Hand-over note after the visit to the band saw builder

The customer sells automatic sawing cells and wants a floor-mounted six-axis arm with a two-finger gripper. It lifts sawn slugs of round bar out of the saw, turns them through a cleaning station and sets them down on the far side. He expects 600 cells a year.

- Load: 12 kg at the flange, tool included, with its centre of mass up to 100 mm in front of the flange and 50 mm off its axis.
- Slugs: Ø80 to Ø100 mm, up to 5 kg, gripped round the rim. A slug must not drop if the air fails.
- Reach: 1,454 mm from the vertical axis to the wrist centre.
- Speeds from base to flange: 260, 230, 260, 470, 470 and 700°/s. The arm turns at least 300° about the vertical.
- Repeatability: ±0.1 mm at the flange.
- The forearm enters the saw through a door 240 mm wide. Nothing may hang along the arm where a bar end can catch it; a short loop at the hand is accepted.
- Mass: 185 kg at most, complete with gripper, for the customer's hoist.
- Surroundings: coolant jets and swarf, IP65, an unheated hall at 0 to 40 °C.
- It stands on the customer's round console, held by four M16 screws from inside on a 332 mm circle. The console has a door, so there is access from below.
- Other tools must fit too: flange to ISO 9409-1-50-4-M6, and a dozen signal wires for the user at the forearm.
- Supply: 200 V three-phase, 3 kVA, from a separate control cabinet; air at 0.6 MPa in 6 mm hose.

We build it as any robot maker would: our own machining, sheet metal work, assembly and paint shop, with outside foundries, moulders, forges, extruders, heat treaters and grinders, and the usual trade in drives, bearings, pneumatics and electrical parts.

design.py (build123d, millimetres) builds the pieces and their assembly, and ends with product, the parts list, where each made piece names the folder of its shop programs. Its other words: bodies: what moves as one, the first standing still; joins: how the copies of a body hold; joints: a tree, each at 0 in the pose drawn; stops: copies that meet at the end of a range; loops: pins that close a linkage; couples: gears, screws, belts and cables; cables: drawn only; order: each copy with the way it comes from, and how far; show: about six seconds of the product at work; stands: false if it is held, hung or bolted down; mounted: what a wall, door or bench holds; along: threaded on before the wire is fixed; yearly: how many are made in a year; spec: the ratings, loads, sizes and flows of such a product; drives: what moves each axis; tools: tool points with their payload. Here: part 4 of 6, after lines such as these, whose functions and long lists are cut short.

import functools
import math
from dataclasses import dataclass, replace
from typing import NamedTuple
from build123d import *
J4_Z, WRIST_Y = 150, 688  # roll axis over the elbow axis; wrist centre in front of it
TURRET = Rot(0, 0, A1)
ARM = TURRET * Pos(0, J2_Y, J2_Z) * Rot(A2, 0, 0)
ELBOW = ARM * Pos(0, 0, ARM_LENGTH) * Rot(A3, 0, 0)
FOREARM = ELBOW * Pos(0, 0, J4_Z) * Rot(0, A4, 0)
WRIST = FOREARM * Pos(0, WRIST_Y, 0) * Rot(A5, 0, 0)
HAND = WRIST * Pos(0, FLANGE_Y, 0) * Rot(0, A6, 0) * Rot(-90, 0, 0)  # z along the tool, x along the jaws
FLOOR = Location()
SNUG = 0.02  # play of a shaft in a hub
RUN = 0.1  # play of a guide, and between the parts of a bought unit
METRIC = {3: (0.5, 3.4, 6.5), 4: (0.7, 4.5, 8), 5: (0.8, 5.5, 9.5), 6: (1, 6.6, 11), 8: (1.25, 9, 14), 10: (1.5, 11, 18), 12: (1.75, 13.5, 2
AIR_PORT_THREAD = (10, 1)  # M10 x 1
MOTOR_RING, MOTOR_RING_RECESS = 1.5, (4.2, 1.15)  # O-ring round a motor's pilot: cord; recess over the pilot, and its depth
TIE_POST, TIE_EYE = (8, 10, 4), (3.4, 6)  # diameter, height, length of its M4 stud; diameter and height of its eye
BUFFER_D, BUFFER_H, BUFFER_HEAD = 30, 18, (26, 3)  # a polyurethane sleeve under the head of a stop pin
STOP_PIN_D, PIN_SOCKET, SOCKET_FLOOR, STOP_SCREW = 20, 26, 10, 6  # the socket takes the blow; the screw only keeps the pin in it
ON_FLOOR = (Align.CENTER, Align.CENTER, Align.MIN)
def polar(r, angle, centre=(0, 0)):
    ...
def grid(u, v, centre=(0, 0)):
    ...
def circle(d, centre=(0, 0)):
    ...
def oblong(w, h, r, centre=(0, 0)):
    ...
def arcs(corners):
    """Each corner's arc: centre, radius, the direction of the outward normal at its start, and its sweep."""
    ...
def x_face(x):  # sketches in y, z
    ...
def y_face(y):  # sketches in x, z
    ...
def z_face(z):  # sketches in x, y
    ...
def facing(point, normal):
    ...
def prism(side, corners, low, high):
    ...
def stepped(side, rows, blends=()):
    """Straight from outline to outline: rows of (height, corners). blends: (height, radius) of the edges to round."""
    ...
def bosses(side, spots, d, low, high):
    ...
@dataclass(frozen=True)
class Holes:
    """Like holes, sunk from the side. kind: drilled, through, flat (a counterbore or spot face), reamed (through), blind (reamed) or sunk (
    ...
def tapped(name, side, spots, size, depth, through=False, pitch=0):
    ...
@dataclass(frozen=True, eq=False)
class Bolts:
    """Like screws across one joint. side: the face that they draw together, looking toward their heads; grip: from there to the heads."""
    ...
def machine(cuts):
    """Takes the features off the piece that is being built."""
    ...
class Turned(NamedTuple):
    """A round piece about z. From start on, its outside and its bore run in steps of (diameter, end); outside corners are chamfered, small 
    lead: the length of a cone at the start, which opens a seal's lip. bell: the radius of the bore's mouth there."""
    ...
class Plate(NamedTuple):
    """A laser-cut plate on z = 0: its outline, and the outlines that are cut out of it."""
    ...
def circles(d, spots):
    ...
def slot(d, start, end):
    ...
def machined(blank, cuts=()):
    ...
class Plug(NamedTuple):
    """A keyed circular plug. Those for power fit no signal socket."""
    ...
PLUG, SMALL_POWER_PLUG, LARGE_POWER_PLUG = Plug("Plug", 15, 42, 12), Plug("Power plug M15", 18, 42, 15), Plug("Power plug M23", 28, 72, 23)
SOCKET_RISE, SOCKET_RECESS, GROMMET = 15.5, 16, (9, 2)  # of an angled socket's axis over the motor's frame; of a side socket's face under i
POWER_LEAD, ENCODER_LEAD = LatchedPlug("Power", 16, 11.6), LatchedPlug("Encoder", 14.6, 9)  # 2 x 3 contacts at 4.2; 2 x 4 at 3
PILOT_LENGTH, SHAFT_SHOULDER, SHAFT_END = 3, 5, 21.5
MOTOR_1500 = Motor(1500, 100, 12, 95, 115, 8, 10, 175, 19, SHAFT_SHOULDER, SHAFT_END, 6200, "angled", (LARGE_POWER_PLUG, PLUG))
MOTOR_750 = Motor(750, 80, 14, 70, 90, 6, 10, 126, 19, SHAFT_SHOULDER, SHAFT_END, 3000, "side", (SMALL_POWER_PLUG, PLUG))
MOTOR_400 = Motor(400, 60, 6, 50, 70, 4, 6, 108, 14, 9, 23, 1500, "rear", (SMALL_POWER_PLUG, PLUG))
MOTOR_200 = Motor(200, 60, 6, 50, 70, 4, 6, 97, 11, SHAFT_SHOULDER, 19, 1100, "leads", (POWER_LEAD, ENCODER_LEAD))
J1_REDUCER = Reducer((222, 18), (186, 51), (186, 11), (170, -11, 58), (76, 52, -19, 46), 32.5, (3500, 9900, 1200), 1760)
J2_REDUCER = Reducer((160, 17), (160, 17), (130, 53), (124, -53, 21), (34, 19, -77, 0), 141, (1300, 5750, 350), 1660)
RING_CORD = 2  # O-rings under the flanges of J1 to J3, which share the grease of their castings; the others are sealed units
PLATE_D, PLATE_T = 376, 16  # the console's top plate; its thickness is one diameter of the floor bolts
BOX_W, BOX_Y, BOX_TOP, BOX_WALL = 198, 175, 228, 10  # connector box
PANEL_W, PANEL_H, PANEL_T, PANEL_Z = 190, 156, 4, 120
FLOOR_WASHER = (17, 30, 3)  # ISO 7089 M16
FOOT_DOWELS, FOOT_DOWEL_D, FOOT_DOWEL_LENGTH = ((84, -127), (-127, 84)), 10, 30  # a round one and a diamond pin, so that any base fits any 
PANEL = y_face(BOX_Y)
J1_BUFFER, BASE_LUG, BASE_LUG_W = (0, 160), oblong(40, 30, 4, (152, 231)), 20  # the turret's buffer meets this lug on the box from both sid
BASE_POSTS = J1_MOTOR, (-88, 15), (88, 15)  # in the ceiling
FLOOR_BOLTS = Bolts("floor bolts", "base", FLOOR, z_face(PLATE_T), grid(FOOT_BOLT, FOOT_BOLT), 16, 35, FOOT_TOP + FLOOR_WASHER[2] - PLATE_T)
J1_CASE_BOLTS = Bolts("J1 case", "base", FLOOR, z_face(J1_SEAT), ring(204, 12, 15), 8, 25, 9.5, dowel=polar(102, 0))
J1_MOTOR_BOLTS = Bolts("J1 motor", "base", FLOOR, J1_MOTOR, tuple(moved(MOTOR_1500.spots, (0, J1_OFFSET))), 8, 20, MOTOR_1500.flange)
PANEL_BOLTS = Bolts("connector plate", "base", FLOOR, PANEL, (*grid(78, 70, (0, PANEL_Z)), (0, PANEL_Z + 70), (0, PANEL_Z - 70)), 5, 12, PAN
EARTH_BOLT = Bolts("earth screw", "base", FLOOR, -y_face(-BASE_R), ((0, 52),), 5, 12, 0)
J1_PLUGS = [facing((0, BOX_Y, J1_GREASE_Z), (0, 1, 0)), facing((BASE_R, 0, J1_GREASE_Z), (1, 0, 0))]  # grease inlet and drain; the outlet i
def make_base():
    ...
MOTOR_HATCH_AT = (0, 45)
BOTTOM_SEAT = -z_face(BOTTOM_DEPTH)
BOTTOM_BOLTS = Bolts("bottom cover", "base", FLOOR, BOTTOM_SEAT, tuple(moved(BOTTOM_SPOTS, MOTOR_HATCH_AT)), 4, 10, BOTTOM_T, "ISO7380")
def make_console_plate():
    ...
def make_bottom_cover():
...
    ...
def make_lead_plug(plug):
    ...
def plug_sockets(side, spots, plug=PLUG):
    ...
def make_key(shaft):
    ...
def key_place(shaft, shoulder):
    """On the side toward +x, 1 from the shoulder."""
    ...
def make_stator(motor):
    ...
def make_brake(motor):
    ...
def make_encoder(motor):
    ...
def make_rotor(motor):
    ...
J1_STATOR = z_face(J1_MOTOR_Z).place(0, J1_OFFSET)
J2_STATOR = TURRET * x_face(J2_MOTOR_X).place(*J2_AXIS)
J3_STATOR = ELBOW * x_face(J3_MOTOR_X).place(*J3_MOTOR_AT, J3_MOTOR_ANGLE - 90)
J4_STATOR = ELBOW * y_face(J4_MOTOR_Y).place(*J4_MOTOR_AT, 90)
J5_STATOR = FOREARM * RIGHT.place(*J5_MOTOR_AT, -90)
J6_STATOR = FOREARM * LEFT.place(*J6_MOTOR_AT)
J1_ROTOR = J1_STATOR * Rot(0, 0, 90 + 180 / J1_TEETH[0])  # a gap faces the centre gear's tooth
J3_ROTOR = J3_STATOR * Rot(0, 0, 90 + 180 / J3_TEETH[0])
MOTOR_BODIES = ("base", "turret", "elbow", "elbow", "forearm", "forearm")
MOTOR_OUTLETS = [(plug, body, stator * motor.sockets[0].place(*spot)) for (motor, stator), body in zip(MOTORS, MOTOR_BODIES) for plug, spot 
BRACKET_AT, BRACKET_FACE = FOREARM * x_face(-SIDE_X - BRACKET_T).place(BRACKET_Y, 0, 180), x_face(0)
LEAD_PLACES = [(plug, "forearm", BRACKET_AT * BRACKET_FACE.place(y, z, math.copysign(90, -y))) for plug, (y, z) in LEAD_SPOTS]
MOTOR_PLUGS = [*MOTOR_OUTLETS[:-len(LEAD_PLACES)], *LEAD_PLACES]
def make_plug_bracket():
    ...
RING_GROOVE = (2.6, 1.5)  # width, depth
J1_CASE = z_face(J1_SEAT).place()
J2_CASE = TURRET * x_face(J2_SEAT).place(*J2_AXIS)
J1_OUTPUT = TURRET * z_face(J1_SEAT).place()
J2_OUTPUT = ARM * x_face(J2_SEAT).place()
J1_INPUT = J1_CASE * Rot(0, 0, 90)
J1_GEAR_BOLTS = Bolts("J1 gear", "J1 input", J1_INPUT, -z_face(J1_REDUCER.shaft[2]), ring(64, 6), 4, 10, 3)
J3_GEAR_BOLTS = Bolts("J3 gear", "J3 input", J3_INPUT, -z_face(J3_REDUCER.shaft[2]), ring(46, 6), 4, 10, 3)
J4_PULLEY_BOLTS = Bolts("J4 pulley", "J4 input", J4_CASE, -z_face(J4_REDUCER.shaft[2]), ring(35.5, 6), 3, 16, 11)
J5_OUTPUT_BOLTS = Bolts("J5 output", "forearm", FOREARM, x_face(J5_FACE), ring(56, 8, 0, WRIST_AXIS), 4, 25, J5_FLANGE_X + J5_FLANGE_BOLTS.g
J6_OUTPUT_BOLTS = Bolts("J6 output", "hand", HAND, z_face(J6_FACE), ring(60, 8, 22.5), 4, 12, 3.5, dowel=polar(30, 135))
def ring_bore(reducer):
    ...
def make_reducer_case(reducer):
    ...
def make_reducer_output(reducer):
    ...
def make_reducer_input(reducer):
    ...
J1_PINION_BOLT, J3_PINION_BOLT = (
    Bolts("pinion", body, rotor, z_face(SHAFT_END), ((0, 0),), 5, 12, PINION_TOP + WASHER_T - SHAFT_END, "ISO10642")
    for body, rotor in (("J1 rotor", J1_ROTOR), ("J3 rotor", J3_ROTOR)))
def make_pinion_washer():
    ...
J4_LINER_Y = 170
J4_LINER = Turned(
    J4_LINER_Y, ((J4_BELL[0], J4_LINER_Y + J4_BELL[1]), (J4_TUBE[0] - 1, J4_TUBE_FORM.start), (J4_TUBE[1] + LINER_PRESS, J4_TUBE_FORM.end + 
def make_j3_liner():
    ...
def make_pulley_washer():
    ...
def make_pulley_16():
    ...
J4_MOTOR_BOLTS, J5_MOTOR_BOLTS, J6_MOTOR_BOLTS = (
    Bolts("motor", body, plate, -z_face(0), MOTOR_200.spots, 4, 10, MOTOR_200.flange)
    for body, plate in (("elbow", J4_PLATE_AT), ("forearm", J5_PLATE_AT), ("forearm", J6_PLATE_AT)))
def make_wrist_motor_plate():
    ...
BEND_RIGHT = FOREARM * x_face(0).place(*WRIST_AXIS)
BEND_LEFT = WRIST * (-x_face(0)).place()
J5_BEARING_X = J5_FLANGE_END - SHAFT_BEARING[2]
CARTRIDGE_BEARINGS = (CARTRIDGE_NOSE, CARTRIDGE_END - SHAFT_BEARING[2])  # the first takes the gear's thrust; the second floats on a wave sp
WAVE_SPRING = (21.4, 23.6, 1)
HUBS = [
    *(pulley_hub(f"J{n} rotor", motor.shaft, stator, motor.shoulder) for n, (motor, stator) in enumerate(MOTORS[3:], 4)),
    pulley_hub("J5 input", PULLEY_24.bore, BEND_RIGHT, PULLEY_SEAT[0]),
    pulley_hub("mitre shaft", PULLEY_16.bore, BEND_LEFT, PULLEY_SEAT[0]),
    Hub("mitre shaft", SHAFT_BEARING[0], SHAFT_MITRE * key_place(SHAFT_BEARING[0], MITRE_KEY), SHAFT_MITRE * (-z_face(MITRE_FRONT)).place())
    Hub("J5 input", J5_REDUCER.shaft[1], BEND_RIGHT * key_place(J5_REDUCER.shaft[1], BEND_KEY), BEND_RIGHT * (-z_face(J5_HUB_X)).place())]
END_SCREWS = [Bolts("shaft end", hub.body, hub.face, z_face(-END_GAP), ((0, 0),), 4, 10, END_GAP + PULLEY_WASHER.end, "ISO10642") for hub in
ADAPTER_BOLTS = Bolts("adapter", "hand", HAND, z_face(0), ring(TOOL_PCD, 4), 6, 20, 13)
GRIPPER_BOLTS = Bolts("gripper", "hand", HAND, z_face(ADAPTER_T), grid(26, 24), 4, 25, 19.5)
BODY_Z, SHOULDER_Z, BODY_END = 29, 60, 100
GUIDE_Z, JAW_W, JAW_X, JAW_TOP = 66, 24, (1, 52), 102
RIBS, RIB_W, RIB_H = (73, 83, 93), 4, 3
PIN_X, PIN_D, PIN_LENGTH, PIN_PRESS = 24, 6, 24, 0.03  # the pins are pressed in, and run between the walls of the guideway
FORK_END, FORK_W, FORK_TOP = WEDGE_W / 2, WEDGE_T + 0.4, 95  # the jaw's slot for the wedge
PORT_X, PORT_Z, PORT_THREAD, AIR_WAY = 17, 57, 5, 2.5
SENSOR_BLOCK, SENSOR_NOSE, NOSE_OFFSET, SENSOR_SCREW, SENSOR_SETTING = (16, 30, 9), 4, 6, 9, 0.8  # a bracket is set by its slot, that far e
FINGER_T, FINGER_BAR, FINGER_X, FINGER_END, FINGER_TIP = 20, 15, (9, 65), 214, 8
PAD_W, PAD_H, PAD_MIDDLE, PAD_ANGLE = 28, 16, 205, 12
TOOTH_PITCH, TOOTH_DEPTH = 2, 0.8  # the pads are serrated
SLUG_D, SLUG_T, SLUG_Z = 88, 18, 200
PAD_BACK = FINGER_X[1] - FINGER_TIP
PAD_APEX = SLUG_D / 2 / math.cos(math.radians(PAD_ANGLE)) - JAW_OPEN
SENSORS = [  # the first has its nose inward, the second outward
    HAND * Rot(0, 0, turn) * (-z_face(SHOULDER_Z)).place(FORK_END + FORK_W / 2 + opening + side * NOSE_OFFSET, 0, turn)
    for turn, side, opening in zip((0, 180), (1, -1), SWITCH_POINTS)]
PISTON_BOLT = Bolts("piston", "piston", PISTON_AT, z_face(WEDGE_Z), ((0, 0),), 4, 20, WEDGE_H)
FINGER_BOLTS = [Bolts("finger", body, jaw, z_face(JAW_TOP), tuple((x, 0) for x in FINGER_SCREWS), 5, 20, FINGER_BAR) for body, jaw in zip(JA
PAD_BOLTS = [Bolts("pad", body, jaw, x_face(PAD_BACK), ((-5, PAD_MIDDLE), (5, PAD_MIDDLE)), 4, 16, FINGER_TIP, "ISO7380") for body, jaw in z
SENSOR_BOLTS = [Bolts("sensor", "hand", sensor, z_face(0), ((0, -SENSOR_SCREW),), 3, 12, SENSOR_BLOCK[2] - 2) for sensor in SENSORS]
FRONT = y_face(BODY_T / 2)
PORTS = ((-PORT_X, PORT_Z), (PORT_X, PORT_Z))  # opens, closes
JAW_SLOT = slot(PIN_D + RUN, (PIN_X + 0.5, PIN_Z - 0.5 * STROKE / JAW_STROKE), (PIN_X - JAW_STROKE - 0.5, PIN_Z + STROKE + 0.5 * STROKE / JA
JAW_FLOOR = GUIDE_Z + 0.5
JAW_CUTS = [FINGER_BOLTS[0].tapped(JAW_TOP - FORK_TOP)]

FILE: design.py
def make_jaw():
    with BuildPart() as part:
        with BuildSketch(Plane.YZ.offset(JAW_X[0])):
            with Locations((0, JAW_FLOOR)):
                Rectangle(JAW_W, JAW_TOP - JAW_FLOOR, align=(Align.CENTER, Align.MIN))
            with Locations(*((0, z) for z in RIBS)):
                Rectangle(JAW_W + 2 * RIB_H, RIB_W - RUN)
        extrude(amount=JAW_X[1] - JAW_X[0])
        add(prism(z_face(0), slot(FORK_W, (-10, 0), (FORK_END, 0)), GUIDE_Z, FORK_TOP), mode=Mode.SUBTRACT)
        add(prism(y_face(0), JAW_SLOT, -JAW_W, JAW_W), mode=Mode.SUBTRACT)
        machine(JAW_CUTS)
    return part.part


BAR_END = JAW_TOP + FINGER_BAR
FINGER = [
    (FINGER_X[0] + 1, JAW_TOP + 1, 1), (FINGER_X[1] - 1, JAW_TOP + 1, 1), (FINGER_X[1] - 1, FINGER_END - 1, 1), (PAD_BACK + 1, FINGER_END - 1, 1),
    (PAD_BACK - 10, PAD_MIDDLE - PAD_H / 2 - 3, -10), (FINGER_X[1] - 27, BAR_END + 6, -6), (FINGER_X[0] + 1, BAR_END - 1, 1)]
FINGER_CUTS = [*FINGER_BOLTS[0].cleared(), *PAD_BOLTS[0].cleared()]


def make_finger():
    with BuildPart() as part:
        add(prism(y_face(0), FINGER, -FINGER_T / 2, FINGER_T / 2))
        machine(FINGER_CUTS)
    return part.part


PAD_LIP = PAD_APEX - (PAD_W / 2 - 1) * math.tan(math.radians(PAD_ANGLE)) + 1 / math.cos(math.radians(PAD_ANGLE))
VEE_PAD = [(PAD_BACK - 1, 1 - PAD_W / 2, 1), (PAD_BACK - 1, PAD_W / 2 - 1, 1), (PAD_LIP, PAD_W / 2 - 1, 1), (PAD_APEX - 8 / math.cos(math.radians(PAD_ANGLE)), 0, -8), (PAD_LIP, 1 - PAD_W / 2, 1)]
VEE_PAD_CUTS = [PAD_BOLTS[0].tapped()]
TOOTH_ROOT = [(PAD_APEX + TOOTH_DEPTH - abs(y) * math.tan(math.radians(PAD_ANGLE)), y) for y in (-PAD_W / 2 - 3, 0, PAD_W / 2 + 3)]
TOOTH_GAPS = [PAD_MIDDLE + TOOTH_PITCH * k for k in range(-3, 4)]


def make_vee_pad():
    with BuildPart() as part:
        add(prism(z_face(PAD_MIDDLE), VEE_PAD, -PAD_H / 2, PAD_H / 2))
        half = TOOTH_PITCH / 2 - 0.02
        for z in TOOTH_GAPS:
            loft([Face(Wire.make_polygon([(x, y, z), (x - half, y, z + half), (x - half, y, z - half)])) for x, y in TOOTH_ROOT], ruled=True, mode=Mode.SUBTRACT)
        machine(VEE_PAD_CUTS)
    return part.part


def make_slug():
    with BuildPart() as part:
        Cylinder(SLUG_D / 2, SLUG_T, align=ON_FLOOR)
    return part.part


def make_jaw_sensor():
    w, t, h = SENSOR_BLOCK
    with BuildPart() as part:
        add(prism(z_face(0), oblong(w, t, 2), 0, h))
        add(prism(z_face(0), circle(SENSOR_NOSE, (-NOSE_OFFSET, 0)), SHOULDER_Z - GUIDE_Z + 0.1, 0))
        for d, low in ((METRIC[3][1], 0), (METRIC[3][2], SENSOR_BOLTS[0].grip)):
            add(prism(z_face(0), slot(d, (-SENSOR_SETTING, -SENSOR_SCREW), (SENSOR_SETTING, -SENSOR_SCREW)), low, h), mode=Mode.SUBTRACT)
    return part.part


# ================================================================ air fittings
HOSE = 6
FITTING_STUD, BULKHEAD_STUD, ELBOW_HEIGHT, ELBOW_REACH, STRAIGHT_REACH = 4, 12, 9, 14, 14
PILOT_HOSE, PILOT_HEIGHT, PILOT_REACH = 4, 18, 10
GRIPPER_TURNS = (-32, -25)


def fitting_stud(thread, length=FITTING_STUD):
    with BuildPart() as part:
        Cylinder(thread / 2, length, align=(Align.CENTER, Align.CENTER, Align.MAX))
        with BuildSketch():
            RegularPolygon(thread / 2 + 2, 6, major_radius=False)
        extrude(amount=4)
    return part.part


def make_elbow_fitting(thread, bulkhead=False):
    """The hose leaves along +x; a bulkhead elbow takes a second one in its stud."""
    outlet = x_face(0)
    with BuildPart() as part:
        add(fitting_stud(thread, BULKHEAD_STUD if bulkhead else FITTING_STUD))
        Cylinder(4, ELBOW_HEIGHT, align=ON_FLOOR)
        if bulkhead:
            add(prism(z_face(0), circle(HOSE), -BULKHEAD_STUD, -2), mode=Mode.SUBTRACT)
        add(stepped(outlet, [(-4.5, circle(9.6, (0, ELBOW_HEIGHT))), (ELBOW_REACH, circle(9.6, (0, ELBOW_HEIGHT)))], [(-4.5, 2)]))
        add([prism(z_face(0), circle(AIR_WAY), -FITTING_STUD, ELBOW_HEIGHT + 1), prism(outlet, circle(HOSE, (0, ELBOW_HEIGHT)), -2, ELBOW_REACH)], mode=Mode.SUBTRACT)
    return part.part


def make_pilot_fitting(pilot_angle):
    """An elbow with a second, swivelling port. At the closing port it is a check valve, which keeps the jaws shut when the air fails; air at the other one opens it."""
    # the valve's poppet and pilot piston are left off
    with BuildPart() as part:
        add(make_elbow_fitting(PORT_THREAD))
        add(prism(z_face(0), circle(9), ELBOW_HEIGHT + 3.5, PILOT_HEIGHT + 4.5))
        pilot = [Rot(0, 0, pilot_angle) * prism(x_face(0), circle(d, (0, PILOT_HEIGHT)), start, PILOT_REACH) for d, start in ((PILOT_HOSE + 3, 0), (PILOT_HOSE, 3))]
        add(pilot[0])
        add(pilot[1], mode=Mode.SUBTRACT)
    return part.part


def make_straight_fitting(thread, hose):
    with BuildPart() as part:
        add(fitting_stud(thread))
        Cylinder(hose / 2 + 1.5, STRAIGHT_REACH, align=ON_FLOOR)
        add([prism(z_face(0), circle(hose / 2), -FITTING_STUD, 4), prism(z_face(0), circle(hose), 4, STRAIGHT_REACH)], mode=Mode.SUBTRACT)
    return part.part


# ================================================================ valve, sensor box and socket under the forearm
VALVE_FACE = -z_face(PAD_Z - VALVE_PLATE_T)
VALVE_X, VALVE_Y, VALVE_W, VALVE_H = -54, (392, 478), 22, 26
VALVE_BLOCK = oblong(40, 26, 3, (-48, 488))  # its outlets
VALVE_OUTLETS, VALVE_INLETS = ((-58, -71), (-38, -71)), ((432, -71), (456, -71))
VALVE_FRONT, VALVE_FLANK = y_face(501), x_face(VALVE_X + VALVE_W / 2)
SENSOR_BOX_AT, SENSOR_BOX = (8, 503), (62, 26, 22)
BOX_FRONT, BOX_SPOTS = y_face(SENSOR_BOX_AT[1] + SENSOR_BOX[1] / 2), ((-10, -70), (20, -70))
VALVE_BOLTS = Bolts("valve", "forearm", FOREARM, VALVE_FACE, ((VALVE_X - 5, 424), (VALVE_X - 5, 468)), 3, 25, 22)
BOX_BOLTS = Bolts("sensor box", "forearm", FOREARM, VALVE_FACE, ((5, 497), (33, 497)), 3, 20, 16.5)
VALVE_PLATE = Plate(VALVE_PLATE_T, oblong(112, 128, 5, (-12, 454)), circles(METRIC[4][1], VALVE_PLATE_BOLTS.spots))
VALVE_PLATE_AT = FOREARM * Pos(0, 0, PAD_Z - VALVE_PLATE_T)
VALVE_PLATE_CUTS = [bolts.seen_from(VALVE_PLATE_AT).tapped(VALVE_PLATE_T) for bolts in (VALVE_BOLTS, BOX_BOLTS)]
VALVE_REAR, VALVE_PLUG_SPOT = -y_face(VALVE_Y[0]), (VALVE_X, -72)
VALVE_TAPS = [tapped("outlets", VALVE_FRONT, VALVE_OUTLETS, PORT_THREAD, 6), tapped("inlets", VALVE_FLANK, VALVE_INLETS, PORT_THREAD, 6), plug_sockets(VALVE_REAR, (VALVE_PLUG_SPOT,))]
BOX_REAR, BOX_TRUNK = -BOX_FRONT.up(-SENSOR_BOX[1]), (19, -70)
BOX_TAPS = [plug_sockets(BOX_FRONT, BOX_SPOTS)]
USER_PLUG_H, USER_SOCKET_DEPTH = 40, 10
USER_REAR = z_face(PAD_Z + USER_SOCKET_DEPTH)
USER_TAPS = [plug_sockets(USER_REAR, (SOCKET_AT,))]
USER_BRANCH = facing((*polar(21, 125, SOCKET_AT), PAD_Z - 15), (*polar(1, 125), 0))  # the plug's second outlet, for the sensor box


def make_valve_plate():
    return machined(VALVE_PLATE, VALVE_PLATE_CUTS)


def make_valve():
    with BuildPart() as part:
        add(stepped(VALVE_FACE, [(h, oblong(VALVE_W, VALVE_Y[1] - VALVE_Y[0], 2.5, (VALVE_X, sum(VALVE_Y) / 2))) for h in (0, VALVE_H)], [(VALVE_H, 2)]))
        add(prism(VALVE_FACE, oblong(VALVE_W + 3, 24, 3, (VALVE_X, VALVE_Y[0] + 14)), 0, VALVE_H + 5))  # coil
        add(prism(VALVE_FACE, VALVE_BLOCK, 0, VALVE_H - 2))
        machine([*VALVE_BOLTS.cleared(VALVE_H - VALVE_BOLTS.grip), *VALVE_TAPS])
    return part.part


def make_sensor_box():
    w, t, h = SENSOR_BOX
    with BuildPart() as part:
        add(stepped(VALVE_FACE, [(z, oblong(w, t, 3, SENSOR_BOX_AT)) for z in (0, h)], [(h, 2)]))
        add(bosses(BOX_REAR, (BOX_TRUNK,), GROMMET[0], 0, GROMMET[1]))
        machine([*BOX_BOLTS.cleared(h - BOX_BOLTS.grip), *BOX_TAPS])
    return part.part


def make_user_socket():
    """Flange socket with its plug screwed on; the harness plugs into its rear."""
    pad = SOCKET_BOLTS.side
    with BuildPart() as part:
        add(prism(pad, oblong(68, 54, 5, SOCKET_AT), 0, SOCKET_BOLTS.grip))
        add(pad.place(*SOCKET_AT) * Turned(-USER_SOCKET_DEPTH, ((SOCKET_HOLE - 1, 1), (30, 9), (36, 21), (28, USER_PLUG_H - 6), (22, USER_PLUG_H)), chamfer=0.8).solid())
        add(prism(USER_BRANCH, circle(8), -8, 0))
        machine([*SOCKET_BOLTS.cleared(), *USER_TAPS])
    return part.part


# ================================================================ buffers
# A pin takes a drive's peak torque with the arm's weight behind it (15.5 kN at J2) at a quarter of its strength. The controller brakes an axis before its limit; after a crash at speed, pin and sleeve are changed.
BUFFER_PLACES = [*(ARM * (-x_face(HUB_X[0])).place(*spot) for spot in BUFFERS), TURRET * (-z_face(DECK_Z[0])).place(*J1_BUFFER)]  # J2, J3, J1
SLEEVE = (STOP_PIN_D, BUFFER_D, BUFFER_H - BUFFER_HEAD[1])
STOP_BOLTS = [Bolts("stop pin", body, place, z_face(-PIN_SOCKET), ((0, 0),), STOP_SCREW, 45, 36) for body, place in zip(("arm", "arm", "turret"), BUFFER_PLACES)]
STOP_PIN = Turned(-PIN_SOCKET, ((STOP_PIN_D - SNUG, SLEEVE[2]), (BUFFER_HEAD[0], BUFFER_H)), ((METRIC[STOP_SCREW][1], STOP_BOLTS[0].grip - PIN_SOCKET), (METRIC[STOP_SCREW][2], BUFFER_H)))


def make_stop_pin():
    return machined(STOP_PIN)


# ================================================================ connector plate, with the encoders' battery on a cover of its own
PANEL_AT = PANEL.place(0, PANEL_Z, 180)  # z outward, y up, x to the robot's left
CONNECTOR_X, CONNECTOR_W, INSERT_W = 59, 43, 35
POWER_SIZE, SIGNAL_SIZE = (113, 103, 86, 93), (93, 83, 65, 73)  # sizes 16 B and 10 B, so that neither hood fits the other: flange, screws, window, hood
HOOD_H, INSERT_DEPTH = 78, 10
CONNECTORS = [PANEL_AT * Pos(side * CONNECTOR_X, 0, PANEL_T) for side in (1, -1)]  # power, signals
CONNECTOR_BOLTS = [Bolts("connector", "base", place, z_face(0), grid(16, size[1] / 2), 4, 8, 4) for place, size in zip(CONNECTORS, (POWER_SIZE, SIGNAL_SIZE))]
AIR_INLETS = ((-14, -50), (14, -50))
HATCH_AT, HATCH, HATCH_COVER, HATCH_SPOTS = (0, 11), (42, 92, 3), (64, 104, 4), grid(26.5, 40)
HATCH_PLACE = PANEL_AT * Pos(*HATCH_AT, PANEL_T)
HATCH_BOLTS = Bolts("battery cover", "base", HATCH_PLACE, z_face(0), HATCH_SPOTS, 4, 8, PANEL_T)
BOARD_W, BOARD_H, BOARD_T, BOARD_X, STANDOFF = 80, 22, 1.6, 9, (4.2, 8)
BOARD_HOLES = grid(36, 7)
PACK_SOCKET, SPARE_SOCKET, ENCODER_SOCKET, SOCKET_PITCH = (-28, 1), (-11, 1), (28, 1), 2.5  # pin 1 of each
BOARD_AT = HATCH_PLACE * (-z_face(PANEL_T - STANDOFF[1])).place(BOARD_X, 0, 90)
BOARD_BOLTS = Bolts("board", "base", BOARD_AT, z_face(0), BOARD_HOLES, 3, 6, BOARD_T)
BATTERY, BATTERY_AT = (52, 16, 30), HATCH_PLACE * (-z_face(0)).place(-12, 0, 90)
BATTERY_BOLTS = Bolts("battery", "base", BATTERY_AT, z_face(0), ((-31, 0), (31, 0)), 3, 6, 2)
EARTH_STUD = Bolts("earth stud", "base", PANEL_AT, -z_face(0), ((29, -55), (29, -43)), 4, 6, EARTH_LUG[2])  # from the connector, and on to the lower arm
CONNECTOR_PLATE = Plate(PANEL_T, oblong(PANEL_W, PANEL_H, 6), (
    *(oblong(INSERT_W, size[2], 3, (side * CONNECTOR_X, 0)) for side, size in ((1, POWER_SIZE), (-1, SIGNAL_SIZE))),
    oblong(*HATCH, HATCH_AT), *circles(METRIC[5][1], PANEL_BOLTS.seen_from(PANEL_AT).spots)))
CONNECTOR_PLATE_CUTS = [
    *(bolts.seen_from(PANEL_AT).tapped(PANEL_T) for bolts in (*CONNECTOR_BOLTS, HATCH_BOLTS, EARTH_STUD)),
    tapped("air inlets", z_face(PANEL_T), AIR_INLETS, AIR_PORT_THREAD[0], PANEL_T, True, AIR_PORT_THREAD[1])]
BATTERY_COVER = Plate(PANEL_T, oblong(*HATCH_COVER), circles(METRIC[4][1], HATCH_SPOTS))
BATTERY_COVER_CUTS = [BATTERY_BOLTS.seen_from(HATCH_PLACE).tapped(PANEL_T), Holes("standoffs", z_face(PANEL_T), BOARD_BOLTS.seen_from(HATCH_PLACE).spots, STANDOFF[0], PANEL_T, "through")]


def make_battery_cover():
    return machined(BATTERY_COVER, BATTERY_COVER_CUTS)


def make_connector_plate():
    return machined(CONNECTOR_PLATE, CONNECTOR_PLATE_CUTS)


def make_connector(size, bolts):
    """Bulkhead housing with its hood locked on."""
    flange, _, window, length = size
    hood = oblong(CONNECTOR_W, length, 8)
    with BuildPart() as part:
        add(prism(z_face(0), oblong(INSERT_W - 1, window - 1, 3), -INSERT_DEPTH, 0))
        add(prism(z_face(0), oblong(CONNECTOR_W, flange, 5), 0, bolts.grip))
        add(stepped(z_face(0), [(1, hood), (HOOD_H - 25, hood), (HOOD_H, oblong(CONNECTOR_W - 6, length - 24, 8))], [(HOOD_H, 5)]))
        add(prism(z_face(0), oblong(CONNECTOR_W + 8, 26, 3), 18, 34))  # locking lever
        add(z_face(HOOD_H - 1).place() * Turned(0, ((26, 6), (23, 18)), chamfer=1).solid())
        machine(bolts.cleared())
    return part.part


def make_battery_board():
    return machined(Plate(BOARD_T, oblong(BOARD_W, BOARD_H, 2), circles(3.2, BOARD_HOLES)))


def make_battery_pack():
    w, t, h = BATTERY
    with BuildPart() as part:
        add(prism(z_face(0), oblong(w + 18, 12, 3), 0, BATTERY_BOLTS.grip))
        add(stepped(z_face(0), [(z, oblong(w, t, 4)) for z in (0, h)], [(h, 3)]))
        machine(BATTERY_BOLTS.cleared())
    return part.part


# ================================================================ fittings and harness
COVER_FITTINGS = [FOREARM * LEFT.up(COVER_H).place(*spot, -105) for spot in AIR_PORTS]
COVER_STOPPERS = [FOREARM * COVER_TOP.place(*spot) for spot in AIR_PORTS]
INLET_FITTINGS = [PANEL_AT * z_face(PANEL_T).place(*spot, -90) for spot in AIR_INLETS]
VALVE_ELBOWS = [FOREARM * VALVE_FLANK.place(*spot, turn) for spot, turn in zip(VALVE_INLETS, (180, 212))]

VALVE_STRAIGHTS = [FOREARM * VALVE_FRONT.place(*spot) for spot in VALVE_OUTLETS]
GRIPPER_ELBOWS = [HAND * FRONT.place(*spot, turn) for spot, turn in zip(PORTS, GRIPPER_TURNS)]
PILOT_ANGLES = (GRIPPER_TURNS[0], GRIPPER_TURNS[1] + 180)  # toward each other
BREATHERS = [TURRET * KEEL_PORT.place(*KEEL_SPOT), TURRET * DECK_PORT.place()]
BOX_PLUGS = [FOREARM * BOX_FRONT.place(*spot) for spot in BOX_SPOTS]
VALVE_PLUG = FOREARM * VALVE_REAR.place(*VALVE_PLUG_SPOT)
USER_REAR_PLUG = FOREARM * USER_REAR.place(*SOCKET_AT)
PLUGS = [*MOTOR_PLUGS, *((PLUG, "forearm", place) for place in (*BOX_PLUGS, VALVE_PLUG, USER_REAR_PLUG))]
BREATHER_HOSE, LANE = 10, 6.1
FRAMES = {"base": FLOOR, "turret": TURRET, "arm": ARM, "elbow": ELBOW, "forearm": FOREARM, "wrist": WRIST, "hand": HAND}
X, Y, Z = Vector(1, 0, 0), Vector(0, 1, 0), Vector(0, 0, 1)


def point(frame, spot=(0, 0, 0)):
    return (frame * Pos(spot)).position


def way(frame, direction=Z):
    return (point(frame, direction) - point(frame)).normalized()


def listed(vector):
    return [round(size, 10) for size in vector]


def via(body, spot, direction, frame=None):
    frame = frame or FRAMES[body]
    return body, point(frame, spot), way(frame, direction)


def backward(stop):
    return stop[0], stop[1], -stop[2]


def out_of_elbow(body, fitting):
    return via(body, (ELBOW_REACH, 0, ELBOW_HEIGHT), X, fitting)


def out_of(body, fitting, height=STRAIGHT_REACH):
    return via(body, (0, 0, height), Z, fitting)


def strand(route, u, v):
    """One cable of the bundle that follows the route, without twist."""
    before = route[0][2]
    across, stops = before.cross(X).normalized(), []
    for body, spot, direction in route:
        across -= (before + direction) * (across.dot(direction) / (1 + before.dot(direction)))
        stops.append((body, spot + across * u + direction.cross(across) * v, direction))
        before = direction
    return stops


def cable(d, finish, *stops):
    return {"d": d, "finish": finish, "through": [[body, listed(spot), listed(direction)] for body, spot, direction in stops]}


# The harness is laid without twist at the middle of each range, and tied to one post on each side of each joint, far enough apart for cable
# that bears 360 degrees a metre: it sees 275 at J1, 190 at J2, 195 at J3 and 355 at J4.
TIE_POSTS = [  # body, side and spot of the post; the way that the harness runs over it, and its radius there
    *(("base", BASE_POSTS[0], spot, -90, 10.1) for spot in BASE_POSTS[1:]),
    ("turret", TURRET_POSTS[0], TURRET_POSTS[1], 0, 12.7), ("turret", TURRET_POSTS[0], TURRET_POSTS[2], 82, 7.5),
    ("arm", *ARM_POST, 90, 12.7), ("elbow", *ELBOW_POST, 125, 12.7), ("forearm", *FOREARM_POST, 90, 9.1)]
POST_PLACES = [FRAMES[body] * side.place(*spot, turn) for body, side, spot, turn, _ in TIE_POSTS]
AT_POWER_POST, AT_SIGNAL_POST, AT_TURRET_POST, _, AT_ARM_POST, AT_ELBOW_POST, AT_FOREARM_POST = (
    via(body, (0, 0, TIE_POST[1] + r), X, place) for (body, *_, r), place in zip(TIE_POSTS, POST_PLACES))
TO_TURRET = [via("base", (0, 0, 172), Z), via("base", (0, 0, 200), Z), via("turret", (0, 0, 312), Z)]
TO_ARM = [
    *TO_TURRET, via("turret", (38, -2, 360), X), AT_TURRET_POST, via("turret", (186, -7, 304), X),
    via("turret", (226, 20, 330), (0, 0.73, 0.68)), via("turret", (217, 85, 392), (-0.25, 0.72, 0.65)), via("turret", (196, 130, 433), (-0.55, 0.62, 0.55)),
    via("turret", (156, *J2_AXIS), -X), via("arm", (120, 2, 42), Z), via("arm", (113, 16, 200), Z), AT_ARM_POST]
TO_ELBOW = [
    *TO_ARM, via("arm", (115, 8, 390), (0.1, -0.05, 1)), via("arm", (131, 2, 490), (0.1, -0.05, 1)), via("arm", (136, 0, 566), Z), via("arm", (102, *J3_AXIS), -X),
    via("elbow", (-6, 0, 0), -X), via("elbow", (-38.7, *polar(33, 125)), (0, *polar(1, 125))), AT_ELBOW_POST]
TO_FOREARM = [
    *TO_ELBOW, via("elbow", (-24, -46, 96), (0.4, 0.1, 1)), via("elbow", (-4, -18, 152), (0.25, 0.65, 0.75)), via("elbow", (17, 50, 196), (0.35, 1, 0)),
    via("elbow", (28, 108, 168), (-0.25, 1, -0.6)), via("elbow", (0, J4_LINER_Y - 2, J4_Z), Y), via("elbow", (0, J4_MOTOR_Y + 4, J4_Z), Y), via("forearm", (0, J4_LINER.end - 2, 0), Y), AT_FOREARM_POST]
BUNDLE_X, J1_LANE_X = 74, 57  # beside the J1 motor


def base_loop(side, k):
    """The k-th line of the power (-1) or signal (1) half of the harness: down in a service loop, which lets the connector plate come 100 out; up to its post; and round the front of the base."""
    route = [
        via("base", (side * BUNDLE_X, 132, 66), -Z), via("base", (side * BUNDLE_X, 98, 32), -Y), via("base", (side * BUNDLE_X, 64, 66), Z), via("base", (side * 78, 54, 136), (side * 0.1, -0.15, 1)),
        AT_SIGNAL_POST if side > 0 else AT_POWER_POST, via("base", (side * 80, -48, 140), (-side * 0.2, -0.5, -0.85)), via("base", (side * 71, -68, 82), (-side * 0.15, -0.1, -1)),
        via("base", (side * 42, -54, 44), (-side * 0.8, 0.6, 0)), via("base", (side * 14, -28, 82), (-side * 0.15, 0.3, 1)), via("base", (side * 11, -14, 132), (-side * 0.1, 0.3, 1))]
    return strand(route, *polar(7.1 * (k > 1), 60 * k))


def from_connector(side, k):
    """From the k-th contact of the power (-1) or signal (1) connector."""
    return via("base", (side * CONNECTOR_X + 8 * (k % 2 - 0.5), BOX_Y + PANEL_T - INSERT_DEPTH, PANEL_Z + 9 * (4 - k)), -Y)


def into_motor(axis, which):
    plug, body, place = MOTOR_PLUGS[2 * axis - 2 + which]
    return backward(out_of(body, place, plug.length if isinstance(plug, Plug) else LEAD_PLUG_END))


def vias(body, *rows):
    """Stops from rows of a spot and a direction."""
    return [via(body, row[:3], row[3:]) for row in rows]


BRANCHES = {  # from the harness to each motor's plugs: power, encoder
    "J1": ([(-76, 47, 126, -0.1, -0.3, 1), (-47, 26, 154, 1, -0.4, -0.1)], [(58, 45, 105, 0, -0.3, 1), (40, 28, 128, -1, -0.5, 0)]),
    "J2": ([(-40, 111, 352, 0, 0.7, 1)], [(-41, 124, 352, 0.2, 1, 0.9), (-60, 162, 385, -1, 0.6, 0.1)]),
    "J3": (
        [(-32, -10, 84, 0, 1, 0), (-42, 10, 66, -0.6, 0, -1), (-73, -30, 28, -0.9, -0.9, -1), (-107, -36, 4, -1, 0.9, -0.2)],
        [(-24, -25, 90, 0.2, 1, 0.4), (-35, 3, 71, -0.8, 0, -1), (-72, -22, 10, -0.6, -0.4, -1), (-104, -22, -26, -1, 0.9, 0)]),
    "J4": ([(-34, -36, 100, 0.3, 1, 0.5)], [(-18, -40, 93, 0.8, 1, 0.8)]),
    "J5": ([(-23, 358, 30, -1, 0.1, -0.2), (-41, 355, 21, -1, 0.1, -0.6)], [(-28, 357, 8, -1, -0.4, -0.8)]),
    "J6": ([(-19, 357, 22, -1, -0.2, -0.7)], [(-15, 357, 8, -1, -0.3, -0.9)])}
MOTOR_LEADS = [  # from the wrist motors to their receptacles: J6's go over and under both motors
    [], [], [(50, 496, 20, 0, -0.2, 1), (20, 482, 39, -1, -0.4, 0), (-34, 446, 36, -0.3, -1, -0.4)], [(48, 522, -20, 0, -0.3, -1), (18, 495, -39, -1, -0.7, 0), (-34, 446, -36, -0.3, -1, 0.4)]]
TO_COVER = [[(-19, 365, 40, -1, 0.1, 0), (-52, 346, 22, -0.9, -0.6, -1)], [(-23, 379, 39, -1, 0.3, 0), (-61, 368, 20, -0.7, -0.3, -1)]]  # the two hoses


def motor_cables(which):
    """0: power and brake; 1: encoder."""
    side, turn = 2 * which - 1, 180 * which
    thick, thin = ((8, 5), (4, 4))[which]
    ways = [
        (thick, vias("base", (side * J1_LANE_X, 132, 70, 0, 0, -1), (side * J1_LANE_X, 98, 36, 0, -1, 0), (side * J1_LANE_X, 64, 70, 0, 0, 1))),
        (thick, [
            *strand(TO_TURRET, *polar(17, 175 + 30 * which)), via("turret", (-14 + 8 * which, -50, 348), (-0.4, -1, 0)), via("turret", (-46, -70 - 8 * which, 340), (-1, 0.2, -0.3)),
            via("turret", (0, 6 * which - 2, TIE_POST[1] + 7.5), X, POST_PLACES[3]), via("turret", (-56 - 3 * side, 64, 330), (0.4, 1, 0.2))]),
        (thin, strand(TO_ELBOW, *polar(10.2, 30 + turn))), (thin, strand(TO_ELBOW, *polar(10.2, 90 + turn))),
        (thin, strand(TO_FOREARM, *polar(LANE, turn))), (thin, strand(TO_FOREARM, *polar(LANE, 60 + turn)))]
    return [
        cable(d, "black rubber", from_connector(side, k), *base_loop(side, k) * (k > 0), *stops, *vias(MOTOR_BODIES[k], *BRANCHES[f"J{k + 1}"][which]), into_motor(k + 1, which))
        for k, (d, stops) in enumerate(ways)]


def motor_lead(k):
    (plug, body, grommet), (_, _, receptacle) = MOTOR_OUTLETS[k - len(LEAD_PLACES)], LEAD_PLACES[k]
    return cable(5 if plug == POWER_LEAD else 4, "black rubber", out_of(body, grommet, GROMMET[1]), *vias(body, *MOTOR_LEADS[k]), out_of(body, receptacle, RECEPTACLE_Z[0]))


def air_line(k):
    side = 1 - 2 * k
    return cable(
        HOSE, "#1f8fe0 plastic", backward(out_of("base", INLET_FITTINGS[k], -BULKHEAD_STUD)), *vias("base", (side * 29, 146, 78, side, -0.2, 0.5), (side * 58, 138, 89, side, -0.5, -0.1)),
        *base_loop(side, 6), *strand(TO_FOREARM, *polar(LANE, 120 + 180 * k)),
        *vias("forearm", *TO_COVER[k]), out_of("forearm", COVER_FITTINGS[k], -BULKHEAD_STUD))


EARTH_LUGS = [(bolts.body, place * Pos(0, 0, -EARTH_LUG[2])) for bolts in (EARTH_STUD, ARM_EARTH) for place in bolts.places]


def on_lug(n, angle):
    """Leaves the edge of the n-th earth lug."""
    body, place = EARTH_LUGS[n]
    return via(body, (*polar(EARTH_LUG[1] / 2, angle), EARTH_LUG[2]), (*polar(1, angle), 0.4), place)


def battery_lead(pin, finish):
    x, y = PACK_SOCKET[0], PACK_SOCKET[1] - SOCKET_PITCH * pin
    return cable(1.4, finish, via("base", (-8 - 5 * pin, BATTERY[1] / 2, 22), Y, BATTERY_AT), via("base", (x + 6, y, 19), (-1, 0.3, 0), BOARD_AT), via("base", (x, y, BOARD_T), -Z, BOARD_AT))


TOOL_LOOP = [
    via("forearm", (-22, 612, -94), (0.22, 1, -0.35)), via("forearm", (4, 718, -152), (0.15, 1, -0.9)), via("forearm", (22, 782, -233), (0.3, 0.7, -1)),
    via("forearm", (56, 803, -280), (1, -0.1, -0.1)), via("forearm", (88, 782, -246), (0.1, -0.5, 1)), via("hand", (128, 42, 56), (-0.65, 0.1, -0.75)), via("hand", (78, 50, 33), -X)]
LOOP_LANES = ((3.1, 0), (-3.1, 0), (0, 4.2), (0, -4.2))
TIE_R = 7.5
COUPLING, COUPLING_AT, COUPLING_WAY = (9, 36), (28, 785, -240), (1, 1, -2)  # an in-line coupling in a sensor's lead: diameter, length
USER_PLUG_END = via("forearm", (*SOCKET_AT, PAD_Z - USER_PLUG_H), -Z)


def cable_tie(body, spot, direction):
    frame = Plane(spot, z_dir=direction).location
    return cable(2.4, "black plastic", *(via(body, (*polar(TIE_R, angle), 0), (*polar(1, angle + 90), 0), frame) for angle in range(0, 361, 90)))


def harness_tie(body, place, r):
    """Round the harness and through the eye of its post, so that the twist of a joint stays off the plugs."""
    foot = TIE_POST[0] / 2 + 0.5, TIE_EYE[1] + 2, 2
    outline = [foot, (0, TIE_POST[1] + r, r + 1.2), (-foot[0], *foot[1:])]
    turns = [(centre, radius, start + sweep * k / 2) for centre, radius, start, sweep in arcs(outline) for k in range(3)]
    return cable(2.4, "black plastic", *(via(body, (0, *polar(radius, angle, centre)), (0, *polar(1, angle + 90)), place) for centre, radius, angle in (*turns, turns[0])))


CABLES = [
    *motor_cables(0),
    *motor_cables(1),
    *map(motor_lead, range(len(LEAD_PLACES))),
    cable(6, "grey rubber", from_connector(1, 6), *base_loop(1, 7), *strand(TO_FOREARM, 0, 0), *vias("forearm", (20, 404, 42, 1, 0.2, 0.1), (52, 356, 35, -0.6, -1, -0.2)), backward(out_of("forearm", USER_REAR_PLUG, PLUG.length))),
    air_line(0),
    air_line(1),
    cable(3, "green rubber", via("base", (-CONNECTOR_X, BOX_Y + PANEL_T - INSERT_DEPTH, PANEL_Z - 38), -Y), via("base", (-52, BOX_Y - 16, 73), (0.5, 0.1, -1)), backward(on_lug(0, 0))),
    cable(3, "green rubber", on_lug(1, -90), *vias("base", (-43, 147, 91, -1, -0.3, 0.2), (-62, 140, 88, -1, -0.4, -0.3)), *base_loop(-1, 7), *strand(TO_ARM, *polar(10.2, 330)),
          *vias("arm", (106, 27, 306, 0.7, 1, 0.6), (120, 36, 301, 0.7, 0, -1)), backward(on_lug(2, -90))),
    battery_lead(0, "red rubber"),
    battery_lead(1, "black rubber"),
    cable(3, "red rubber", via("base", (*ENCODER_SOCKET, BOARD_T), Z, BOARD_AT), *vias("base", (-4, 146, 176, 1, -0.3, 1), (32, 143, 176, 0.8, 0, -1)),
          via("base", (CONNECTOR_X - 10, BOX_Y + PANEL_T - INSERT_DEPTH, PANEL_Z + 14), Y)),
    cable(HOSE, "#1f8fe0 plastic", out_of_elbow("forearm", COVER_FITTINGS[0]), via("forearm", (-94, 334, -52), (1, 0, -1)), via("forearm", (-48, 350, -88), (1, 0.6, 0)),
          via("forearm", (-33, 395, -72), Y), backward(out_of_elbow("forearm", VALVE_ELBOWS[0]))),
    cable(HOSE, "#1f8fe0 plastic", out_of_elbow("forearm", COVER_FITTINGS[1]), via("forearm", (-97, 346, -53), (0.65, -0.1, -0.75)), via("forearm", (-54, 368, -84), (0.65, 0.7, -0.2)),
          via("forearm", (-33, 415, -88), (0, 1, 0.1)), backward(out_of_elbow("forearm", VALVE_ELBOWS[1]))),
    cable(HOSE, "#1f8fe0 plastic", out_of("forearm", VALVE_STRAIGHTS[0]), *strand(TOOL_LOOP, *LOOP_LANES[0]), via("hand", (24, 47, 36), (-1, -0.05, 0.25)), backward(out_of_elbow("hand", GRIPPER_ELBOWS[0]))),
    cable(HOSE, "#1f8fe0 plastic", out_of("forearm", VALVE_STRAIGHTS[1]), *strand(TOOL_LOOP, *LOOP_LANES[1]), backward(out_of_elbow("hand", GRIPPER_ELBOWS[1]))),
    cable(4, "#e8c81e rubber", out_of("forearm", BOX_PLUGS[0], PLUG.length), *strand(TOOL_LOOP, *LOOP_LANES[2]), via("hand", (54, 34, 32), (-0.6, -0.8, 0.1)), backward(out_of("hand", SENSORS[0], SENSOR_BLOCK[2]))),
    cable(4, "#e8c81e rubber", out_of("forearm", BOX_PLUGS[1], PLUG.length), *strand(TOOL_LOOP, *LOOP_LANES[3]), via("hand", (0, 50, 28), -X), via("hand", (-41, 30, 31), (-0.3, -1, 0.2)), backward(out_of("hand", SENSORS[1], SENSOR_BLOCK[2]))),
    cable(6, "black rubber", USER_PLUG_END, *vias("forearm", (4, 336, -126, 0, -1, -0.4), (-12, 300, -116, -0.9, -0.6, 1), (-42, 308, -82, -1, 1, 0.8)), backward(out_of("forearm", VALVE_PLUG, PLUG.length))),
    cable(4, "#e8c81e rubber", out_of("forearm", FOREARM * BOX_REAR.place(*BOX_TRUNK), GROMMET[1]), via("forearm", (2, 460, -70), (-1, -0.1, 0.15)), via("forearm", (-38, 432, -62.5), -Y), via("forearm", (-36, 398, -63), (0.25, -1, -0.05)),
          backward(out_of("forearm", FOREARM * USER_BRANCH.place(), 0))),
    cable(PILOT_HOSE, "black plastic", *(turned(via("hand", (PILOT_REACH, 0, PILOT_HEIGHT), X, place * Rot(0, 0, angle))) for place, angle, turned in zip(GRIPPER_ELBOWS, PILOT_ANGLES, (tuple, backward)))),
    cable(BREATHER_HOSE, "#dfe3ea plastic", out_of("turret", BREATHERS[0]), via("turret", (-196, 166, 306), (0.35, -0.1, -0.9)), via("turret", (-162, 140, 268), (0.65, -0.68, -0.35)), backward(out_of("turret", BREATHERS[1]))),
    *(cable_tie(*TOOL_LOOP[k]) for k in (0, 2, 3, 4, 5, 6)),
    cable(COUPLING[0], "#3a3d40 plastic", *(via("forearm", Vector(COUPLING_AT) + Vector(COUPLING_WAY).normalized() * end, COUPLING_WAY) for end in (0, COUPLING[1]))),
    *(harness_tie(body, place, r) for (body, *_, r), place in zip(TIE_POSTS, POST_PLACES)),
]

# ================================================================ assembly
SHAFT_BEARINGS = (BEND_RIGHT * Pos(0, 0, J5_BEARING_X), *(BEND_LEFT * Pos(0, 0, z) for z in CARTRIDGE_BEARINGS))
GREASE_PLUGS = [
    (body, FRAMES[body] * side.place())
    for body, sides in (("base", J1_PLUGS), ("turret", (J1_OUTLET, *J2_PLUGS)), ("arm", (HUB_PLUG, *OUTLET_PLUGS)), ("elbow", J3_PLUGS), ("wrist", WRIST_PLUGS)) for side in sides]
DOWELS = {  # each joint that a dowel clocks, and the piece that it is pressed into
    J1_CASE_BOLTS: "Base", J1_OUTPUT_BOLTS: "J1 reducer output", J2_CASE_BOLTS: "Turret", J2_OUTPUT_BOLTS: "J2 reducer output",
    J3_CASE_BOLTS: "Elbow housing", J3_OUTPUT_BOLTS: "J3 reducer output", J4_CASE_BOLTS: "Elbow housing", J4_OUTPUT_BOLTS: "Forearm",
    J5_CASE_BOLTS: "Wrist body", J5_OUTPUT_BOLTS: "Bend flange", J5_FLANGE_BOLTS: "Forearm", J6_CASE_BOLTS: "Wrist body", J6_OUTPUT_BOLTS: "J6 reducer output"}
ON_PILOT = Pos(0, 0, MOTOR_RING_RECESS[1] / 2)
BOLTS = [
    FLOOR_BOLTS, PANEL_BOLTS, EARTH_BOLT, EARTH_STUD, *CONNECTOR_BOLTS, HATCH_BOLTS, BOARD_BOLTS, BATTERY_BOLTS, J1_CASE_BOLTS, J1_MOTOR_BOLTS, J1_GEAR_BOLTS, J1_PINION_BOLT,
    J1_OUTPUT_BOLTS, J2_CASE_BOLTS, J2_MOTOR_BOLTS, LID_BOLTS, SHOULDER_BOLTS, DUCT_BOLTS, DUCT_COVER_BOLTS, VENT_PLUGS,
    J2_OUTPUT_BOLTS, J3_OUTPUT_BOLTS, OVAL_BOLTS, CAP_BOLTS, ARM_EARTH, *STOP_BOLTS,
    J3_CASE_BOLTS, J3_MOTOR_BOLTS, J3_GEAR_BOLTS, J3_PINION_BOLT, MOTOR_CAP_BOLTS, DOME_BOLTS, DOME_PLUGS, DOG_BOLTS, J4_CASE_BOLTS, J4_PLATE_BOLTS, J4_MOTOR_BOLTS, J4_PULLEY_BOLTS, BELT_COVER_BOLTS,
    J4_OUTPUT_BOLTS, RIGHT_COVER_BOLTS, LEFT_COVER_BOLTS, *COVER_PLUGS, *BEVEL_PLUGS, J5_PLATE_BOLTS, J6_PLATE_BOLTS, J5_MOTOR_BOLTS, J6_MOTOR_BOLTS, J5_FLANGE_BOLTS, J5_OUTPUT_BOLTS,
    BRACKET_BOLTS, SOCKET_BOLTS, VALVE_PLATE_BOLTS, VALVE_BOLTS, BOX_BOLTS, J5_CASE_BOLTS, J6_CASE_BOLTS, CARTRIDGE_BOLTS, *END_SCREWS,
    J6_OUTPUT_BOLTS, ADAPTER_BOLTS, GRIPPER_BOLTS, PISTON_BOLT, *FINGER_BOLTS, *PAD_BOLTS, *SENSOR_BOLTS, BOTTOM_BOLTS]
SCREW_KINDS = {"ISO4762": "Cap screw", "ISO7380": "Button screw", "ISO10642": "Countersunk screw"}


def screws(standard, size, length):
    """All screws of one size, in their places."""
    return [place * make_screw(standard, size, length) for bolts in BOLTS if bolts.bought == f"{standard} M{size}x{length}" for place in bolts.places]


def dowel_place(bolts):
    """Each stands in the tapped piece, but the J5 output's in the bend flange: pressed into that output, it would load the reducer's bearing."""
    return bolts.frame * diamond_place(-bolts.side if bolts is J5_OUTPUT_BOLTS else bolts.side, bolts.dowel, bolts.pilot)


def dowels(d, length):
    return [dowel_place(bolts) * make_diamond_pin(d, length / 2, length / 2) for bolts in DOWELS if bolts.pin == (d, length)]


def plugs(kind):
    return [place * (make_plug if isinstance(kind, Plug) else make_lead_plug)(kind) for plug, _, place in PLUGS if plug == kind]


def receptacles(kind):
    return [place * make_receptacle(kind) for plug, _, place in LEAD_PLACES if plug == kind]


if __name__ == "__main__":
    washer = make_ring(*FLOOR_WASHER)
    lug = make_ring(*EARTH_LUG)
    standoff = make_ring(3, *STANDOFF)
    cover = make_forearm_cover()
    stop_pin = make_stop_pin()
    buffer = make_ring(*SLEEVE)
    liner = make_j3_liner()
    wave_spring = make_ring(*WAVE_SPRING)
    stator_1500 = make_stator(MOTOR_1500)
    rotor_1500 = make_rotor(MOTOR_1500)
    brake_1500 = make_brake(MOTOR_1500)
    encoder_1500 = make_encoder(MOTOR_1500)
    stator_200 = make_stator(MOTOR_200)
    rotor_200 = make_rotor(MOTOR_200)
    brake_200 = make_brake(MOTOR_200)
    encoder_200 = make_encoder(MOTOR_200)
    motor_ring = make_o_ring(MOTOR_1500.pilot, MOTOR_RING)
    post = make_tie_post()
    key = make_key(MOTOR_1500.shaft)
    small_key = make_key(MOTOR_200.shaft)
    pulley_washer = make_pulley_washer()
    pinion_washer = make_pinion_washer()
    motor_plate = make_wrist_motor_plate()
    pulley = make_pulley_16()
    inner_ring = make_inner_ring(*SHAFT_BEARING)
    outer_ring = make_outer_ring(*SHAFT_BEARING)

    pin = make_dowel(PIN_D, PIN_LENGTH)
    jaw = make_jaw()
    finger = make_finger()
    pad = make_vee_pad()
    sensor = make_jaw_sensor()
    large_elbow = make_elbow_fitting(AIR_PORT_THREAD[0], True)
    small_elbow = make_elbow_fitting(PORT_THREAD)
    straight = make_straight_fitting(PORT_THREAD, HOSE)
    breather = make_straight_fitting(AIR_PORT_THREAD[0], BREATHER_HOSE)
    assembly = Compound(children=[
        FLOOR * make_console_plate(),  # Console plate-1
        FLOOR * BOTTOM_SEAT.place(*MOTOR_HATCH_AT) * make_bottom_cover(),  # Bottom cover-1
        FLOOR * make_base(),  # Base-1
        Pos(*FOOT_DOWELS[0]) * make_dowel(FOOT_DOWEL_D, FOOT_DOWEL_LENGTH),  # Base dowel-1
        diamond_place(z_face(PLATE_T), *FOOT_DOWELS[::-1]) * make_diamond_pin(FOOT_DOWEL_D, PLATE_T, FOOT_DOWEL_LENGTH - PLATE_T),  # Base diamond pin-1
        *[place * Pos(0, 0, -FLOOR_WASHER[2]) * washer for place in FLOOR_BOLTS.places],  # Floor washer
        PANEL_AT * make_connector_plate(),  # Connector plate-1
        CONNECTORS[0] * make_connector(POWER_SIZE, CONNECTOR_BOLTS[0]),  # Power connector-1
        CONNECTORS[1] * make_connector(SIGNAL_SIZE, CONNECTOR_BOLTS[1]),  # Connector-1
        *[place * standoff for place in (BOARD_AT * Pos(*spot, -STANDOFF[1]) for spot in BOARD_HOLES)],  # Standoff
        HATCH_PLACE * make_battery_cover(),  # Battery cover-1
        BOARD_AT * make_battery_board(),  # Battery board-1
        BATTERY_AT * make_battery_pack(),  # Battery pack-1
        *[place * lug for _, place in EARTH_LUGS],  # Earth lug
        TURRET * make_turret(),  # Turret-1
        TURRET * make_turret_lid(),  # Turret lid-1
        TURRET * make_shoulder_cover(),  # Shoulder cover-1
        TURRET * make_duct_tray(),  # Duct tray-1
        TURRET * (-DUCT_RIM).place(*DUCT_DOWELS[0]) * make_dowel(*DUCT_DOWEL),  # Duct dowel-1
        TURRET * diamond_place(x_face(DUCT_X), *DUCT_DOWELS[::-1]) * make_diamond_pin(DUCT_DOWEL[0], DUCT_DOWEL[1] - TRAY_T, TRAY_T),  # Duct diamond pin-1
        TURRET * make_duct_cover(),  # Duct cover-1
        ARM * make_lower_arm(),  # Lower arm-1
        ARM * x_face(OVAL_X - OVAL_T).place(*OVAL_AT) * make_oval_plate(),  # Oval plate-1
        ARM * make_arm_cap(),  # Arm cap-1
        ELBOW * make_elbow_housing(),  # Elbow housing-1
        DOME_PLACE * make_elbow_dome(),  # Elbow dome-1
        ELBOW * make_motor_cap(),  # Motor cap-1
        STOP_DOG * make_stop_dog(),  # Stop dog-1
        STOP_DOG * Pos(*DOG_DOWELS[0], -DOG_DOWEL_IN) * make_dowel(*DOG_DOWEL),  # Dog dowel-1
        STOP_DOG * diamond_place(z_face(0), *DOG_DOWELS[::-1]) * make_diamond_pin(DOG_DOWEL[0], DOG_DOWEL_IN, DOG_DOWEL[1] - DOG_DOWEL_IN),  # Dog diamond pin-1
        ELBOW * x_face(BELT_FACE).place(*BELT_AT) * make_belt_cover(),  # Belt cover-1
        FOREARM * make_forearm(),  # Forearm-1
        WRIST * make_wrist_body(),  # Wrist body-1
        *[place * cover for place in (FOREARM, FOREARM * Rot(0, 180, 0))],  # Forearm cover
        *[place * stop_pin for place in BUFFER_PLACES],  # Stop pin
        *[place * buffer for place in BUFFER_PLACES],  # Buffer
        *[place * stator_1500 for place in (J1_STATOR, J2_STATOR)],  # Stator 1500 W
        *[place * rotor_1500 for place in (J1_ROTOR, J2_STATOR)],  # Rotor 1500 W
        *[place * brake_1500 for place in (J1_STATOR, J2_STATOR)],  # Brake 1500 W
        *[place * encoder_1500 for place in (J1_STATOR, J2_STATOR)],  # Encoder 1500 W
        J3_STATOR * make_stator(MOTOR_750),  # Stator 750 W-1
        J3_ROTOR * make_rotor(MOTOR_750),  # Rotor 750 W-1
        J3_STATOR * make_brake(MOTOR_750),  # Brake 750 W-1
        J3_STATOR * make_encoder(MOTOR_750),  # Encoder 750 W-1
        J4_STATOR * make_stator(MOTOR_400),  # Stator 400 W-1
        J4_STATOR * make_rotor(MOTOR_400),  # Rotor 400 W-1
        J4_STATOR * make_brake(MOTOR_400),  # Brake 400 W-1
        J4_STATOR * make_encoder(MOTOR_400),  # Encoder 400 W-1
        *[place * stator_200 for place in (J5_STATOR, J6_STATOR)],  # Stator 200 W
        *[place * rotor_200 for place in (J5_STATOR, J6_STATOR)],  # Rotor 200 W
        *[place * brake_200 for place in (J5_STATOR, J6_STATOR)],  # Brake 200 W
        *[place * encoder_200 for place in (J5_STATOR, J6_STATOR)],  # Encoder 200 W
        *[place * key_place(MOTOR_1500.shaft, SHAFT_SHOULDER) * key for place in (J1_ROTOR, J2_STATOR, J3_ROTOR)],  # Key
        HUBS[0].key * make_key(MOTOR_400.shaft),  # Key 5x5-1
        *[hub.key * small_key for hub in HUBS[1:]],  # Key 4x4
        *[plug for plug in plugs(PLUG)],  # Plug
        *[plug for plug in plugs(SMALL_POWER_PLUG)],  # Power plug M15
        *[plug for plug in plugs(LARGE_POWER_PLUG)],  # Power plug M23
        BRACKET_AT * make_plug_bracket(),  # Plug bracket-1
        *[receptacle for receptacle in receptacles(POWER_LEAD)],  # Power receptacle
        *[receptacle for receptacle in receptacles(ENCODER_LEAD)],  # Encoder receptacle
        *[plug for plug in plugs(POWER_LEAD)],  # Power lead plug
        *[plug for plug in plugs(ENCODER_LEAD)],  # Encoder lead plug
        *[pin for pin in dowels(4, 8)],  # Dowel 4x8
        *[pin for pin in dowels(5, 10)],  # Dowel 5x10
        *[stator * ON_PILOT * motor_ring for stator in (J1_STATOR, J2_STATOR)],  # Motor O-ring 95
        J3_STATOR * ON_PILOT * make_o_ring(MOTOR_750.pilot, MOTOR_RING),  # Motor O-ring 70-1
        J1_CASE * make_reducer_case(J1_REDUCER),  # J1 reducer case-1
        J1_OUTPUT * make_reducer_output(J1_REDUCER),  # J1 reducer output-1
        J1_INPUT * make_reducer_input(J1_REDUCER),  # J1 reducer input-1
        J1_CASE * Pos(0, 0, RING_GROOVE[1] / 2) * make_o_ring(ring_bore(J1_REDUCER), RING_CORD),  # J1 O-ring-1
        J2_CASE * make_reducer_case(J2_REDUCER),  # J2 reducer case-1
        J2_OUTPUT * make_reducer_output(J2_REDUCER),  # J2 reducer output-1
